**Hand-over: gel casting set with combs, 5 × 6 cm gels**

I spent the day with a college group that runs small agarose gels in practical classes. They tape up the ends of their trays and lose gels to leaks. They want a casting set with combs that makes four gels at once, each 50 × 60 mm within 1 mm and 5 mm thick. We expect to sell 4,000 sets a year.

**Tank and viewing.** Each gel goes to their existing tank on its own tray, and current must pass through it from end to end. The tank's bed takes two trays side by side, each 53.6 × 60 mm outside and flat underneath. Afterwards the gel is viewed on a UV table, still on its tray. Students should be able to read the run to the nearest centimetre without a ruler.

**Wells.** A gel takes either eight samples and a marker at 12 µl each, or four samples and a marker at 20 µl each. The small wells must suit a multichannel pipette with tips 9 mm apart. Wells normally start near one end, with at least 45 mm to run. Some classes want them near the middle. At least 0.8 mm of gel must remain under every well.

**Pouring.** No tape and no tools. Students overpour: 3 ml too much in one gel must not reach the next gel or the bench.

**Bench.** 140 × 140 mm of space, and no more than 60 mm high in use. The dry set goes out in a class kit and may weigh 150 g at most.

**Environment.** Agarose is poured at up to 60 °C, in a weak, slightly alkaline buffer. Gels sometimes set in a refrigerator at 4 °C. Everything is washed in warm water with mild detergent, many times over.

**Rough handling.** I saw all three of these:
- a hand leaning on the middle of a comb, say 50 N, which must not push the wells through the gel
- a comb rocked loose, say 15 N sideways near its top
- a tray pinched hard by gloved fingers, say 30 N

The designer's answer:

**Open ends without tape**

The tray is the piece that everything else has to suit. Current must pass through the gel, so the tray's ends have to be open in the tank, yet something must close them while the agarose is liquid. Gaskets on the tray ends would do it, but that is eight seals per set to squeeze, wash and lose. Instead I drop each tray into a closed pocket whose end walls act as dams. The pocket measures 54.0 × 60.4 mm at its floor, so a 53.6 × 60 tray has 0.4 mm of play in all. Draft on both pieces opens the end play to about 0.6 mm at the gel's surface. Agarose creeps into these gaps and sets there as a film. Whatever gets past stays in the pocket, because pocket and floor are one piece.

**Four gels in 140 mm**

Four trays in a line need 4 × 53.6 = 214 mm, so they go two by two. With 2 mm walls between pockets the pitch is 56.0 mm across and 62.4 mm front to back.

One comb per gel would need posts between the two columns. Two more posts of 5.7 mm and a second wall would take my 127 mm width to 140.4 mm before any clearance. I let one comb span a whole row instead, with its posts outside the basin. The stand comes to 127 × 127.8 mm.

The two well patterns could be two sets of combs. I put them on opposite edges of one comb, which the user turns over. Its posts reach 21 mm from the centreline both ways and its teeth 19 mm, so both patterns hang at the same depth. The posts also guard the tips by 2 mm when the comb lies about. With combs in place the set is 45.5 mm high.

**Heights, from the pocket floor**

- 1 mm: rails on which the posts stand
- 2 mm: tray bed
- 3 mm: tooth tips
- 7 mm: surface of a 5 mm gel
- 9.5 mm: divider between neighbouring trays, finger notches and slot ribs
- 14.5 mm: rim
- 15 mm: the tray's finger tabs

A gel takes about 49.6 × 60.5 × 5 = 15 ml. Another 3 ml raises it by 1 mm, to 8 mm, which leaves 1.5 mm below the divider and the notches.

**Getting hold of a tray**

Each tray wall is 10 mm high and rises to 15 mm over 32 mm of its length, at the front on the right and at the rear on the left. Neighbouring tabs therefore hardly overlap, and a finger reaches each inner tab over the next tray's low wall. The outer tabs would be hidden behind the stand's side wall to within 0.5 mm of their tops, so a notch 22 mm long is cut there, 5 mm deep.

A 30 N pinch acts about 11 mm above the bed. On a 2 mm wall over the tab's length that is 30 × 11 / (32 × 2² / 6) = 15 MPa, against roughly 70 MPa for acrylic.

The tray is acrylic, in a UV-transmitting grade. Polycarbonate is tougher but absorbs the UV of a viewing table. Ten lines at 5 mm pitch cross the underside in flutes 0.04 mm deep, filled flush with ink so that the tray still lies flat.

**Teeth that hold enough**

Half the pipette's pitch is 4.5 mm, so its tips enter every second well. Nine teeth 3 mm wide then span 39 mm of the 49.6 mm bed. The other edge has five teeth of 5.65 mm in the same span. The groups sit 1.25 mm outboard of the trays' middles, which leaves about 4 mm of gel beside the outermost well.

Wells are 4 mm deep. A wide one holds 5.65 × 1.02 × 4 = 23 µl. A narrow tooth 12 mm long and only 1.02 mm thick would reach 37 MPa at 1.6 N on its tip. I make it 2 mm thick and ramp it down to 1.02 mm for the last 2 mm, which raises that to 6 N. The well then holds about 16 µl. The price is that a sample above some 6 µl rises into the ramp, where its band starts thicker.

**A hand on the comb**

The beam is 9.5 mm high and 10.6 mm deep, cored from both faces to 1.8 mm walls. Its bare section has I ≈ 600 mm⁴, so 50 N over 120 mm gives 50 × 120³ / (48 × 2,350 × 600) ≈ 1.3 mm of sag. The tooth roots stiffen it somewhat, but that still threatens the 1 mm of gel beneath the teeth. The gap between the two tooth groups has to clear the divider and two tray walls anyway, so I set its depth at 12.5 mm. Its edge then passes 0.5 mm above a tray's tab in every slot. A comb that is leant on lands there, with about 0.5 mm of gel left.

**Slots for the posts**

Ribs on a ledge outside each side wall form four slots per row, 11.0 mm wide for the 10.6 mm post. The end slots put the comb 5.8 mm from a tray's end. The inner two put it 3.8 and 10.2 mm from the tray's middle. The posts enter 8.5 mm deep and straddle the side walls with 0.5 mm to spare on each side.

Students do rock their combs loose, and the posts then lever against the ribs. The 15 N acts 36 mm above the post's foot and is held over 8 mm, up to the ribs' rounded tops, so a rib sees 15 × 36 / 8 = 68 N. For a 2 mm rib I estimate 50 to 70 MPa at one spot of its root, about yield. I make the ribs 3 mm thick, which divides that by 1.5² and leaves 22 to 31 MPa. That counts on help from the side wall: as a plain cantilever the rib would see 68 × 9 / (6.7 × 3² / 6) = 61 MPa. To make room for them, three neighbouring slots share the ribs between them.

**Moulding**

A year's sets need 4,000 stands, 8,000 combs and 16,000 trays, all thin and full of repeated detail. I have all three injection moulded, in straight-pull moulds. Stand and comb are white polycarbonate, for toughness in ribs and teeth.

- **Stand:** parted at its underside and gated at the rear edge, so no stub lifts it off level. Four feet 0.5 mm high carry it, so faint sinks beneath the 3 mm ribs do no harm.
- **Tray:** gated in a 0.5 mm recess in a low side wall, so the clipped stub does not foul the pocket and both ends stay plain. Ejector blades push on the flat wall tops and leave the bed unmarked.
- **Comb:** parted at the flat back of the blades, so no seam runs down a tooth's flank. The teeth have 2° of draft. The gate scar on the post's end falls between the two rails.

Nothing is bought in except resin and ink.

**Order of use**

The stand goes on the bench, four trays go in from above, then two combs. After setting, the combs come out first, because their beams span the trays.

**Check against the brief**

- **Gel size:** met, 49.6 × 60.5 mm.
- **Tank fit:** met, 53.6 × 60 mm with open ends and a flat underside.
- **UV viewing:** to be tested through the 2 mm floor. **Run scale:** met, 5 mm lines.
- **Wells:** met, nine of about 16 µl or five of about 23 µl, with the small ones at 4.5 mm pitch.
- **Run:** met, about 54 mm from the end slot. Starts near the middle are provided.
- **Gel under wells:** to be tested. The nominal value is about 0.97 mm once draft on the post ends is counted. The scatter of three mouldings must stay within the remaining 0.17 mm, so I will measure first parts.
- **No tape or tools:** met. **Leakage past the tray ends:** to be tested.
- **Overpour of 3 ml:** met, 1.5 mm to spare.
- **Space:** met, 127 × 127.8 × 45.5 mm.
- **Mass:** met, about 135 g. Walls half as thick again would bring it near 200 g.
- **60 °C, 4 °C and repeated washing:** both plastics suit the temperatures; repeated pours and washes are to be tested. Alcohol and solvents craze the acrylic, so the instructions must forbid them.
- **50 N on the comb:** met, the tab stops it with about 0.5 mm of gel left. That is less than the 0.8 mm wanted if the gel sets while the hand still rests there. This stays open: I must ask the group whether 0.8 mm applies then too. If so, the comb's gap must be 12.2 mm deep, which leaves only 0.17 mm above the tab.
- **30 N on a tray:** met, 15 MPa.
- **15 N sideways on a comb:** missed if the push lands on a tooth, as worked out below. For the ribs it is not shown: the estimated 31 MPa, about half of yield, needs the side wall's help, so rib and wall must be calculated together before release. The instructions will still say that combs are pulled straight.

Single teeth remain delicate: a wide one reaches 34 MPa at 3 N on its tip. The unused row points up, just where a comb is rocked, and 15 N on one wide tip would give 168 MPa and bend or break it. The comb needs a guard that keeps hands off the upper teeth and comes off when the comb is turned over; the model has none yet.

design.py (build123d, millimetres) builds the pieces and their assembly, and ends with product, the parts list, where each made piece names the folder of its shop programs. Its other words: bodies: what moves as one, the first standing still; joints: a tree, each at 0 in the pose drawn; after: joints that move first; loose: taken away before the rest moves; stops: copies that meet at the end of a range; order: each copy with the way it comes from, and how far; show: about six seconds of the product at work; yearly: how many are made in a year; spec: the ratings, loads, sizes and flows of such a product; turn: leaves its place by turning.

FILE: design.py
"""Casting set for four 50 x 60 agarose gels: one stand, four trays, two reversible combs."""
from build123d import *


draft_angle = 0.5
play = 0.4  # tray in pocket, post in slot; outlasts both mouldings' scatter
edge_r = 0.5  # moulded edges, and the lead-in of pockets and slots
corner_r = 0.8  # corners of pockets, slots, trays and posts
break_r = 0.3  # edges that only a glove or the gel meets

# Tray
tray_w, tray_l = 53.6, 60  # round a gel of nominally 50 x 60
tray_wall = 2
tray_floor = 2
tray_h, tab_h, tab_l = 10, 15, 32
bed_r = 1  # wall to bed
recess_w, recess_depth, recess_angle, recess_y = 10, 0.5, 30, 16  # sinks the gate's stub
gate_w, gate_h = 6, 1.2
line_count, line_pitch, line_first = 10, 5, 12.5  # run scale, from the well end
line_r, line_depth = 1, 0.04

# Comb
comb_l, comb_h, comb_d = 126, 42, 10.6
post_w, beam_h = 5.7, 9.5
frame_wall = 1.8
web = frame_wall  # between the front and rear recesses
tooth_span, group_w, tip_span = 97.5, 39, 38
blade_t = 1.02  # nominally 1, which is the very least wall that PC fills
blade_back = -blade_t / 2  # the flat back of both blades, where the mould parts
tooth_draft, tip_r = 2, 0.2
narrow_count, narrow_w, narrow_t = 9, 3, 2  # pitch 4.5: half the 9 of multichannel pipettes
narrow_l = 12  # the roots lie just short of the beam's edge
tip_l, ramp_l = 2, 1
wide_count, wide_w, wide_l = 5, 5.65, 11
gap_r = 2
sag_stop = 0.5  # a comb that is leant on lands on a tray's tab with its middle, before its teeth reach the bed
ejector_count, ejector_pitch, ejector_d, ejector_depth = 4, 38, 4, 0.2

# Stand
wall, side_wall, floor = 2, 1.8, 2
rib_t = 3  # a comb rocked by its top bends the ribs of its slots
pocket_w, pocket_l = tray_w + play, tray_l + play
column_pitch, row_pitch = pocket_w + wall, pocket_l + wall
basin_w = column_pitch + pocket_w + 2 * side_wall
stand_w, stand_l = 127, 2 * row_pitch + rib_t
rim_h, rib_h = 16.5, 11.5
notch_l, notch_offset = 22, 10.8  # the notches end between ribs
slot_pitch = comb_d + play + rib_t
comb_y = (row_pitch - slot_pitch) / 2
slot_ys = [-comb_y, slot_pitch - comb_y, 2 * slot_pitch - comb_y, comb_y]  # from the middle of a row
row_ys = [-row_pitch / 2, row_pitch / 2]
gel_under_teeth = 1
comb_z = floor + tray_floor + gel_under_teeth + tip_span / 2
rail_z = comb_z - comb_h / 2
gap_l = tab_h + sag_stop - tray_floor - gel_under_teeth  # the comb's middle gap, from the tips
rail_w, rail_pitch = 1.2, 7
foot_d, foot_h, foot_pitch = 8, 0.5, 112


def upright(faces):
    """The faces that lie along a mould's pull in z."""
    return faces.filter_by(lambda face: abs(face.normal_at().Z) < 1e-6)


def level(part, z):
    """The flat faces at a height."""
    return part.faces().filter_by(Plane.XY).filter_by_position(Axis.Z, z - 0.01, z + 0.01)


def inboard(faces):
    """The edges of the stand's faces, less those on its left and right sides."""
    return [edge for edge in faces.edges() if abs(edge.center().X) < stand_w / 2 - 1]


def inside_corners(stand):
    """The upright inside edges of the pockets and comb slots."""
    return [edge for edge in stand.edges().filter_by(Axis.Z, tolerance=2 * draft_angle)
            if edge.length > rib_h / 2 and edge.is_interior]


def under_notch(point):
    """Whether a point lies on a side wall, below one of its finger notches."""
    offset = notch_offset if point.X < 0 else -notch_offset
    return abs(point.X) > column_pitch and any(abs(point.Y - row - offset) < notch_l / 2 for row in row_ys)


def make_stand():
    slots = [row + slot for row in row_ys for slot in slot_ys]
    ribs = sorted({round(y + side * slot_pitch / 2, 2) for y in slots for side in (-1, 1)})
    with BuildPart() as stand:
        with BuildSketch():
            Rectangle(stand_w, stand_l)
        extrude(amount=floor)
        with BuildSketch():  # ribs of the comb slots; those on the left lie opposite those on the right
            with Locations([(0, y) for y in ribs]):
                Rectangle(stand_w, rib_t)
        extrude(amount=rib_h)
        with BuildSketch():  # rails on which the comb's posts stand
            with Locations([(0, y) for y in slots]), GridLocations(0, rail_pitch, 1, 2):
                Rectangle(stand_w, rail_w)
        extrude(amount=rail_z)
        with BuildSketch():  # basin
            Rectangle(basin_w, stand_l)
        extrude(amount=rim_h)
        with BuildSketch(Plane.XY.offset(floor)):  # four pockets; the cross wall is as high as the rim
            with GridLocations(column_pitch, row_pitch, 2, 2):
                Rectangle(pocket_w, pocket_l)
        extrude(amount=rim_h, mode=Mode.SUBTRACT)
        with BuildSketch(Plane.XY.offset(rib_h)):  # low divider, and a finger notch at each outer tab
            with Locations([(0, y) for y in row_ys]):
                Rectangle(2 * wall, pocket_l)
                with Locations((column_pitch, -notch_offset), (-column_pitch, notch_offset)):
                    Rectangle(2 * wall, notch_l)
        extrude(amount=rim_h, mode=Mode.SUBTRACT)
        draft(upright(stand.faces()), Plane.XY.offset(floor), draft_angle)

        notch_ends = [edge for edge in stand.edges().filter_by(Axis.X) if edge.length < wall and edge.center().Z > rib_h - 1
                      and abs(edge.center().X) > column_pitch - wall]
        fillet(notch_ends + [edge for edge in inside_corners(stand) if under_notch(edge.center())], corner_r)
        rib_tops, _, dividers = level(stand, rib_h).group_by(SortBy.AREA)
        fillet(rib_tops.edges().filter_by(Axis.X) + dividers.edges().filter_by(Axis.Y), edge_r)
        fillet(inside_corners(stand), corner_r)  # beside a full wall, the round runs on over the rib or divider
        sills = level(stand, rib_h).filter_by(lambda face: under_notch(face.center()))
        fillet(inboard(level(stand, rim_h) + sills), edge_r)  # lead-in on both sides of rim and notches
        fillet(inboard(level(stand, floor)), edge_r)  # floors wipe clean
        sides = stand.faces().filter_by(lambda face: abs(face.normal_at().X) > 0.99 and abs(face.center().X) > stand_w / 2 - 0.2)
        fillet([edge for edge in sides.edges() if edge.center().Z > 0.01], break_r)  # ends of ribs and ledges

        with GridLocations(foot_pitch, foot_pitch, 2, 2):  # feet
            Cone(foot_d / 2 - foot_h, foot_d / 2, foot_h, align=(Align.CENTER, Align.CENTER, Align.MAX))
    return stand.part


def make_tray():
    with BuildPart() as tray:
        with BuildSketch() as plan:
            Rectangle(tray_w, tray_l)
            with Locations((tray_w / 2, recess_y)):  # gate recess in a low wall, away from the ends that dam the gel
                Trapezoid(recess_w, recess_depth, recess_angle, rotation=90, align=(Align.CENTER, Align.MIN), mode=Mode.SUBTRACT)
            fillet(plan.vertices(), corner_r)
        extrude(amount=tab_h)
        with BuildSketch(Plane.XY.offset(tray_floor)):  # gel bed, open at both ends
            Rectangle(tray_w - 2 * tray_wall, tray_l)
        extrude(amount=tab_h, mode=Mode.SUBTRACT)
        with BuildSketch(Plane.XY.offset(tray_h)):  # the walls step down, and leave finger tabs at opposite corners
            with Locations((tray_w / 2, tab_l / 2), (-tray_w / 2, -tab_l / 2)):
                Rectangle(tray_w, tray_l - tab_l)
        extrude(amount=tab_h, mode=Mode.SUBTRACT)
        draft(upright(tray.faces()), Plane.XY.offset(tray_floor), draft_angle)
        fillet(level(tray, tray_floor).edges().filter_by(Axis.Y), bed_r)
        fillet(level(tray, 0).edges(), edge_r)  # clears the round of the pocket's floor
        steps = tray.faces().filter_by(lambda face: abs(face.normal_at().Y) > 0.99 and face.center().Z > tray_h)
        fillet(steps.edges().filter_by(Axis.X), corner_r)  # tab to wall
        fillet(tray.edges(), break_r)  # all other edges; the wall tops keep a flat for the ejectors
        with BuildSketch(Plane.XY.offset(edge_r)), Locations((tray_w / 2 - recess_depth, recess_y)):  # the clipped gate
            Rectangle(2 * recess_depth, gate_w)
        extrude(amount=gate_h, taper=draft_angle)
        # Run scale, engraved: shallow round flutes in the underside, open at both ends, which the ink fills flush
        with Locations([(0, tray_l / 2 - line_first - i * line_pitch, line_depth - line_r) for i in range(line_count)]):
            Cylinder(line_r, tray_w, rotation=(0, 90, 0), mode=Mode.SUBTRACT)
    return tray.part


def make_comb():
    """Lies flat, as in its mould: wide teeth toward +y, the narrow teeth's ramp toward +z."""
    post_x, group_x, tip = (comb_l - post_w) / 2, (tooth_span - group_w) / 2, tip_span / 2
    with BuildPart() as comb:
        for side in (1, -1):
            front = Plane.XY.offset(side * comb_d / 2)
            with BuildPart() as half:  # the frame, on one side of the parting
                with BuildSketch(front) as frame:  # beam and posts
                    Rectangle(comb_l, beam_h)
                    with GridLocations(2 * post_x, 0, 2, 1):
                        Rectangle(post_w, comb_h)
                    fillet(frame.vertices(), corner_r)  # leads the posts in over the stand's rim
                extrude(amount=blade_back - front.origin.Z)
                with BuildSketch(front):  # cored to an even wall
                    Rectangle(2 * post_x, beam_h - 2 * frame_wall)
                    with GridLocations(2 * post_x, 0, 2, 1):
                        Rectangle(post_w - 2 * frame_wall, comb_h - 2 * frame_wall)
                extrude(amount=side * (web - comb_d) / 2, mode=Mode.SUBTRACT)
                draft(upright(half.faces()), Plane((0, 0, blade_back), z_dir=(0, 0, side)), draft_angle)
                fillet(level(half, front.origin.Z)[0].outer_wire().edges() + level(half, side * web / 2).edges(), edge_r)
        with BuildSketch(Plane.XY.offset(web / 2)):  # ejector marks
            with GridLocations(ejector_pitch, 0, ejector_count, 1):
                Circle(ejector_d / 2)
        extrude(amount=-ejector_depth, taper=tooth_draft, mode=Mode.SUBTRACT)

        with BuildPart() as blades:  # both rows of teeth lie wholly in the ejector half
            back = Plane.XY.offset(blade_back)
            with BuildSketch(back) as teeth:
                Rectangle(tooth_span, tip_span)
                for side, count, width, length in ((1, wide_count, wide_w, wide_l), (-1, narrow_count, narrow_w, narrow_l)):
                    pitch = (group_w - width) / (count - 1)
                    with Locations((-group_x, side * tip), (group_x, side * tip)), GridLocations(pitch, 0, count - 1, 1):
                        RectangleRounded(pitch - width, 2 * length, edge_r, mode=Mode.SUBTRACT)
                with GridLocations(0, tip_span, 1, 2):  # clears the divider and two tray walls
                    RectangleRounded(tooth_span - 2 * group_w, 2 * gap_l, gap_r, mode=Mode.SUBTRACT)
                fillet([corner for corner in teeth.vertices() if abs(corner.Y) > tip - 0.01], tip_r)
            extrude(amount=narrow_t + edge_r)
            draft(upright(blades.faces()), back, tooth_draft)
            mirror(about=back)
            thin, thick = blade_back + blade_t, blade_back + narrow_t
            with BuildSketch(Plane.YZ) as section:  # the wide blade, and the narrow one with its ramp, rounded into the beam
                Polygon((-tip, blade_back), (tip, blade_back), (tip, thin), (0, thin), (0, thick),
                        (tip_l + ramp_l - tip, thick), (tip_l - tip, thin), (-tip, thin), align=None)
                Rectangle(beam_h - 0.06, comb_d)  # just within the beam's drafted faces
                fillet([corner for corner in section.vertices() if abs(corner.X) < beam_h and abs(corner.Y) < narrow_t], edge_r)
                Rectangle(beam_h - frame_wall, comb_d, mode=Mode.SUBTRACT)
            extrude(amount=comb_l / 2, both=True, mode=Mode.INTERSECT)
    return comb.part


front_comb, rear_comb = [(0, y + comb_y, foot_h + comb_z) for y in row_ys]
tray_places = [(x, y, foot_h + floor) for y in row_ys for x in (-column_pitch / 2, column_pitch / 2)]

if __name__ == "__main__":
    stand, tray, comb = make_stand(), make_tray(), make_comb()
    assembly = Compound(children=[
        Location((0, 0, foot_h)) * stand,  # Stand-1
        *[Location(place) * tray for place in tray_places],  # Tray
        Location(front_comb, (90, 0, 0)) * comb,  # Comb-1
        Location(rear_comb, (90, 180, 0)) * comb,  # Comb-2
    ])

up = [0, 0, 1]
comb_lift, tray_lift = 40, 20
combs = {f"comb {n}": place for n, place in enumerate((front_comb, rear_comb), 1)}
trays = {f"tray {n}": place for n, place in enumerate(tray_places, 1)}
height = foot_h + comb_z + comb_h / 2
post_grip = [(comb_l - post_w) / 2, front_comb[1], height - 6]
beam_grip = list(front_comb)
tab_grip = [(column_pitch + tray_w - tray_wall) / 2, row_ys[0] - notch_offset, foot_h + floor + tab_h - 2]
wall_grip = [-column_pitch / 2, -stand_l / 2, foot_h + rim_h - 4]

product = {
    "name": "Gel casting set for four 5 x 6 cm gels",
    "yearly": 4000,
    "pieces": {
        "Stand": {"folder": "stand", "material": "PC", "finish": "white plastic"},
        "Tray": {"folder": "tray", "material": "acrylic", "finish": "clear"},
        "Comb": {"folder": "comb", "material": "PC", "finish": "white plastic"},
    },
    "bodies": {"stand": ["Stand-1"], "comb 1": ["Comb-1"], "comb 2": ["Comb-2"],
               "tray 1": ["Tray-1"], "tray 2": ["Tray-2"], "tray 3": ["Tray-3"], "tray 4": ["Tray-4"]},
    "joints": [
        # A comb comes right out, turns any way in the hand and goes into any of the eight pairs of slots;
        # here it rises over its own pair and is turned over for the other row of teeth
        *[{"name": name, "type": "turn-slide", "on": "stand", "moves": name, "at": list(place), "axis": up,
           "about": [1, 0, 0], "range": {"slide": [0, comb_lift], "turn": [0, 180]},
           "after": {f"{name}.slide": comb_lift}, "loose": True} for name, place in combs.items()],
        # A tray is carried off once the comb of its row is gone; here it only rises clear of the rim
        *[{"name": name, "type": "slide", "on": "stand", "moves": name, "at": list(place), "axis": up,
           "range": [0, tray_lift], "after": {f"comb {1 if place[1] < 0 else 2}.slide": comb_lift}, "loose": True}
          for name, place in trays.items()],
    ],
    "stops": [
        *[{"joint": f"comb {n}.slide", "at": 0, "between": [f"Comb-{n}", "Stand-1"]} for n in (1, 2)],
        *[{"joint": f"tray {n}", "at": 0, "between": [f"Tray-{n}", "Stand-1"]} for n in (1, 2, 3, 4)],
    ],
    "order": [
        {"put": ["Stand-1"]},
        {"put": ["Tray-1", "Tray-2", "Tray-3", "Tray-4"], "from": up, "travel": tray_lift},
        {"put": ["Comb-1", "Comb-2"], "from": up, "travel": comb_lift},
    ],
    "show": [
        {"move": {f"{name}.slide": comb_lift for name in combs}, "seconds": 1.2},
        {"move": {name: tray_lift for name in trays}, "seconds": 1.2},
        {"move": {name: 0 for name in trays}, "seconds": 1},
        {"move": {f"{name}.turn": 180 for name in combs}, "seconds": 1.4},
        {"move": {f"{name}.slide": 0 for name in combs}, "seconds": 1.2},
    ],
    "spec": {
        "size": [stand_w, stand_l, height],
        "grams": 135,
        "mates": [],
        "wetted": ["Stand-1", "Tray-1", "Tray-2", "Tray-3", "Tray-4", "Comb-1", "Comb-2"],
        "meets": ["water"],  # warm agarose in a weak, slightly alkaline buffer, and detergent
        "range_c": [4, 60],
        "loads": [  # a hand leaning on a comb, rocking it out of the gel, and pressing a tray's tab
            {"on": "Comb-1", "newtons": 50, "way": [0, 0, -1], "at": beam_grip},
            {"on": "Comb-1", "newtons": 15, "way": [0, -1, 0], "at": post_grip},
            {"on": "Tray-2", "newtons": 30, "way": [-1, 0, 0], "at": tab_grip},
        ],
        "acts": [
            {"act": "lift", "mate": "bench", "grip": "Stand-1", "at": wall_grip, "by": [],
             "curve": [[0, 1.3], [50, 1.3]], "source": "worked"},
            {"act": "seat tray", "joint": "tray 2", "from": tray_lift, "to": 0, "grip": "Tray-2", "at": tab_grip,
             "hold": "Stand-1", "by": [["Tray-2", "Stand-1"]],
             "curve": [[tray_lift, -0.1], [0, -0.1]], "source": "worked"},
            {"act": "turn comb over", "joint": "comb 1.turn", "from": 0, "to": 180, "grip": "Comb-1", "at": post_grip,
             "hold": "Stand-1", "by": [], "curve": [[0, 0], [90, 0.1], [180, 0]], "source": "worked"},
            {"act": "seat comb", "joint": "comb 1.slide", "from": comb_lift, "to": 0, "grip": "Comb-1", "at": post_grip,
             "hold": "Stand-1", "by": [["Comb-1", "Stand-1"]],
             "curve": [[comb_lift, -0.14], [0, -0.14]], "source": "worked"},
            {"act": "pull comb from set gel", "joint": "comb 1.slide", "from": 0, "to": comb_lift, "grip": "Comb-1",
             "at": beam_grip, "hold": "Stand-1", "by": [["Comb-1", "Stand-1"], "suction"],
             "curve": [[0, 0.14], [0.5, 5], [2, 2], [4, 0.3], [5, 0.14], [comb_lift, 0.14]],
             "source": "estimate, within the usual 2 to 10 N"},
            {"act": "lift tray with gel", "joint": "tray 2", "from": 0, "to": tray_lift, "grip": "Tray-2", "at": tab_grip,
             "hold": "Stand-1", "by": [["Tray-2", "Stand-1"], "suction", "weight of the gel"],
             "curve": [[0, 0.25], [0.3, 3], [2, 0.8], [7, 0.4], [15, 0.25], [tray_lift, 0.25]],
             "source": "weight worked, suction estimated"},
        ],
    },
}
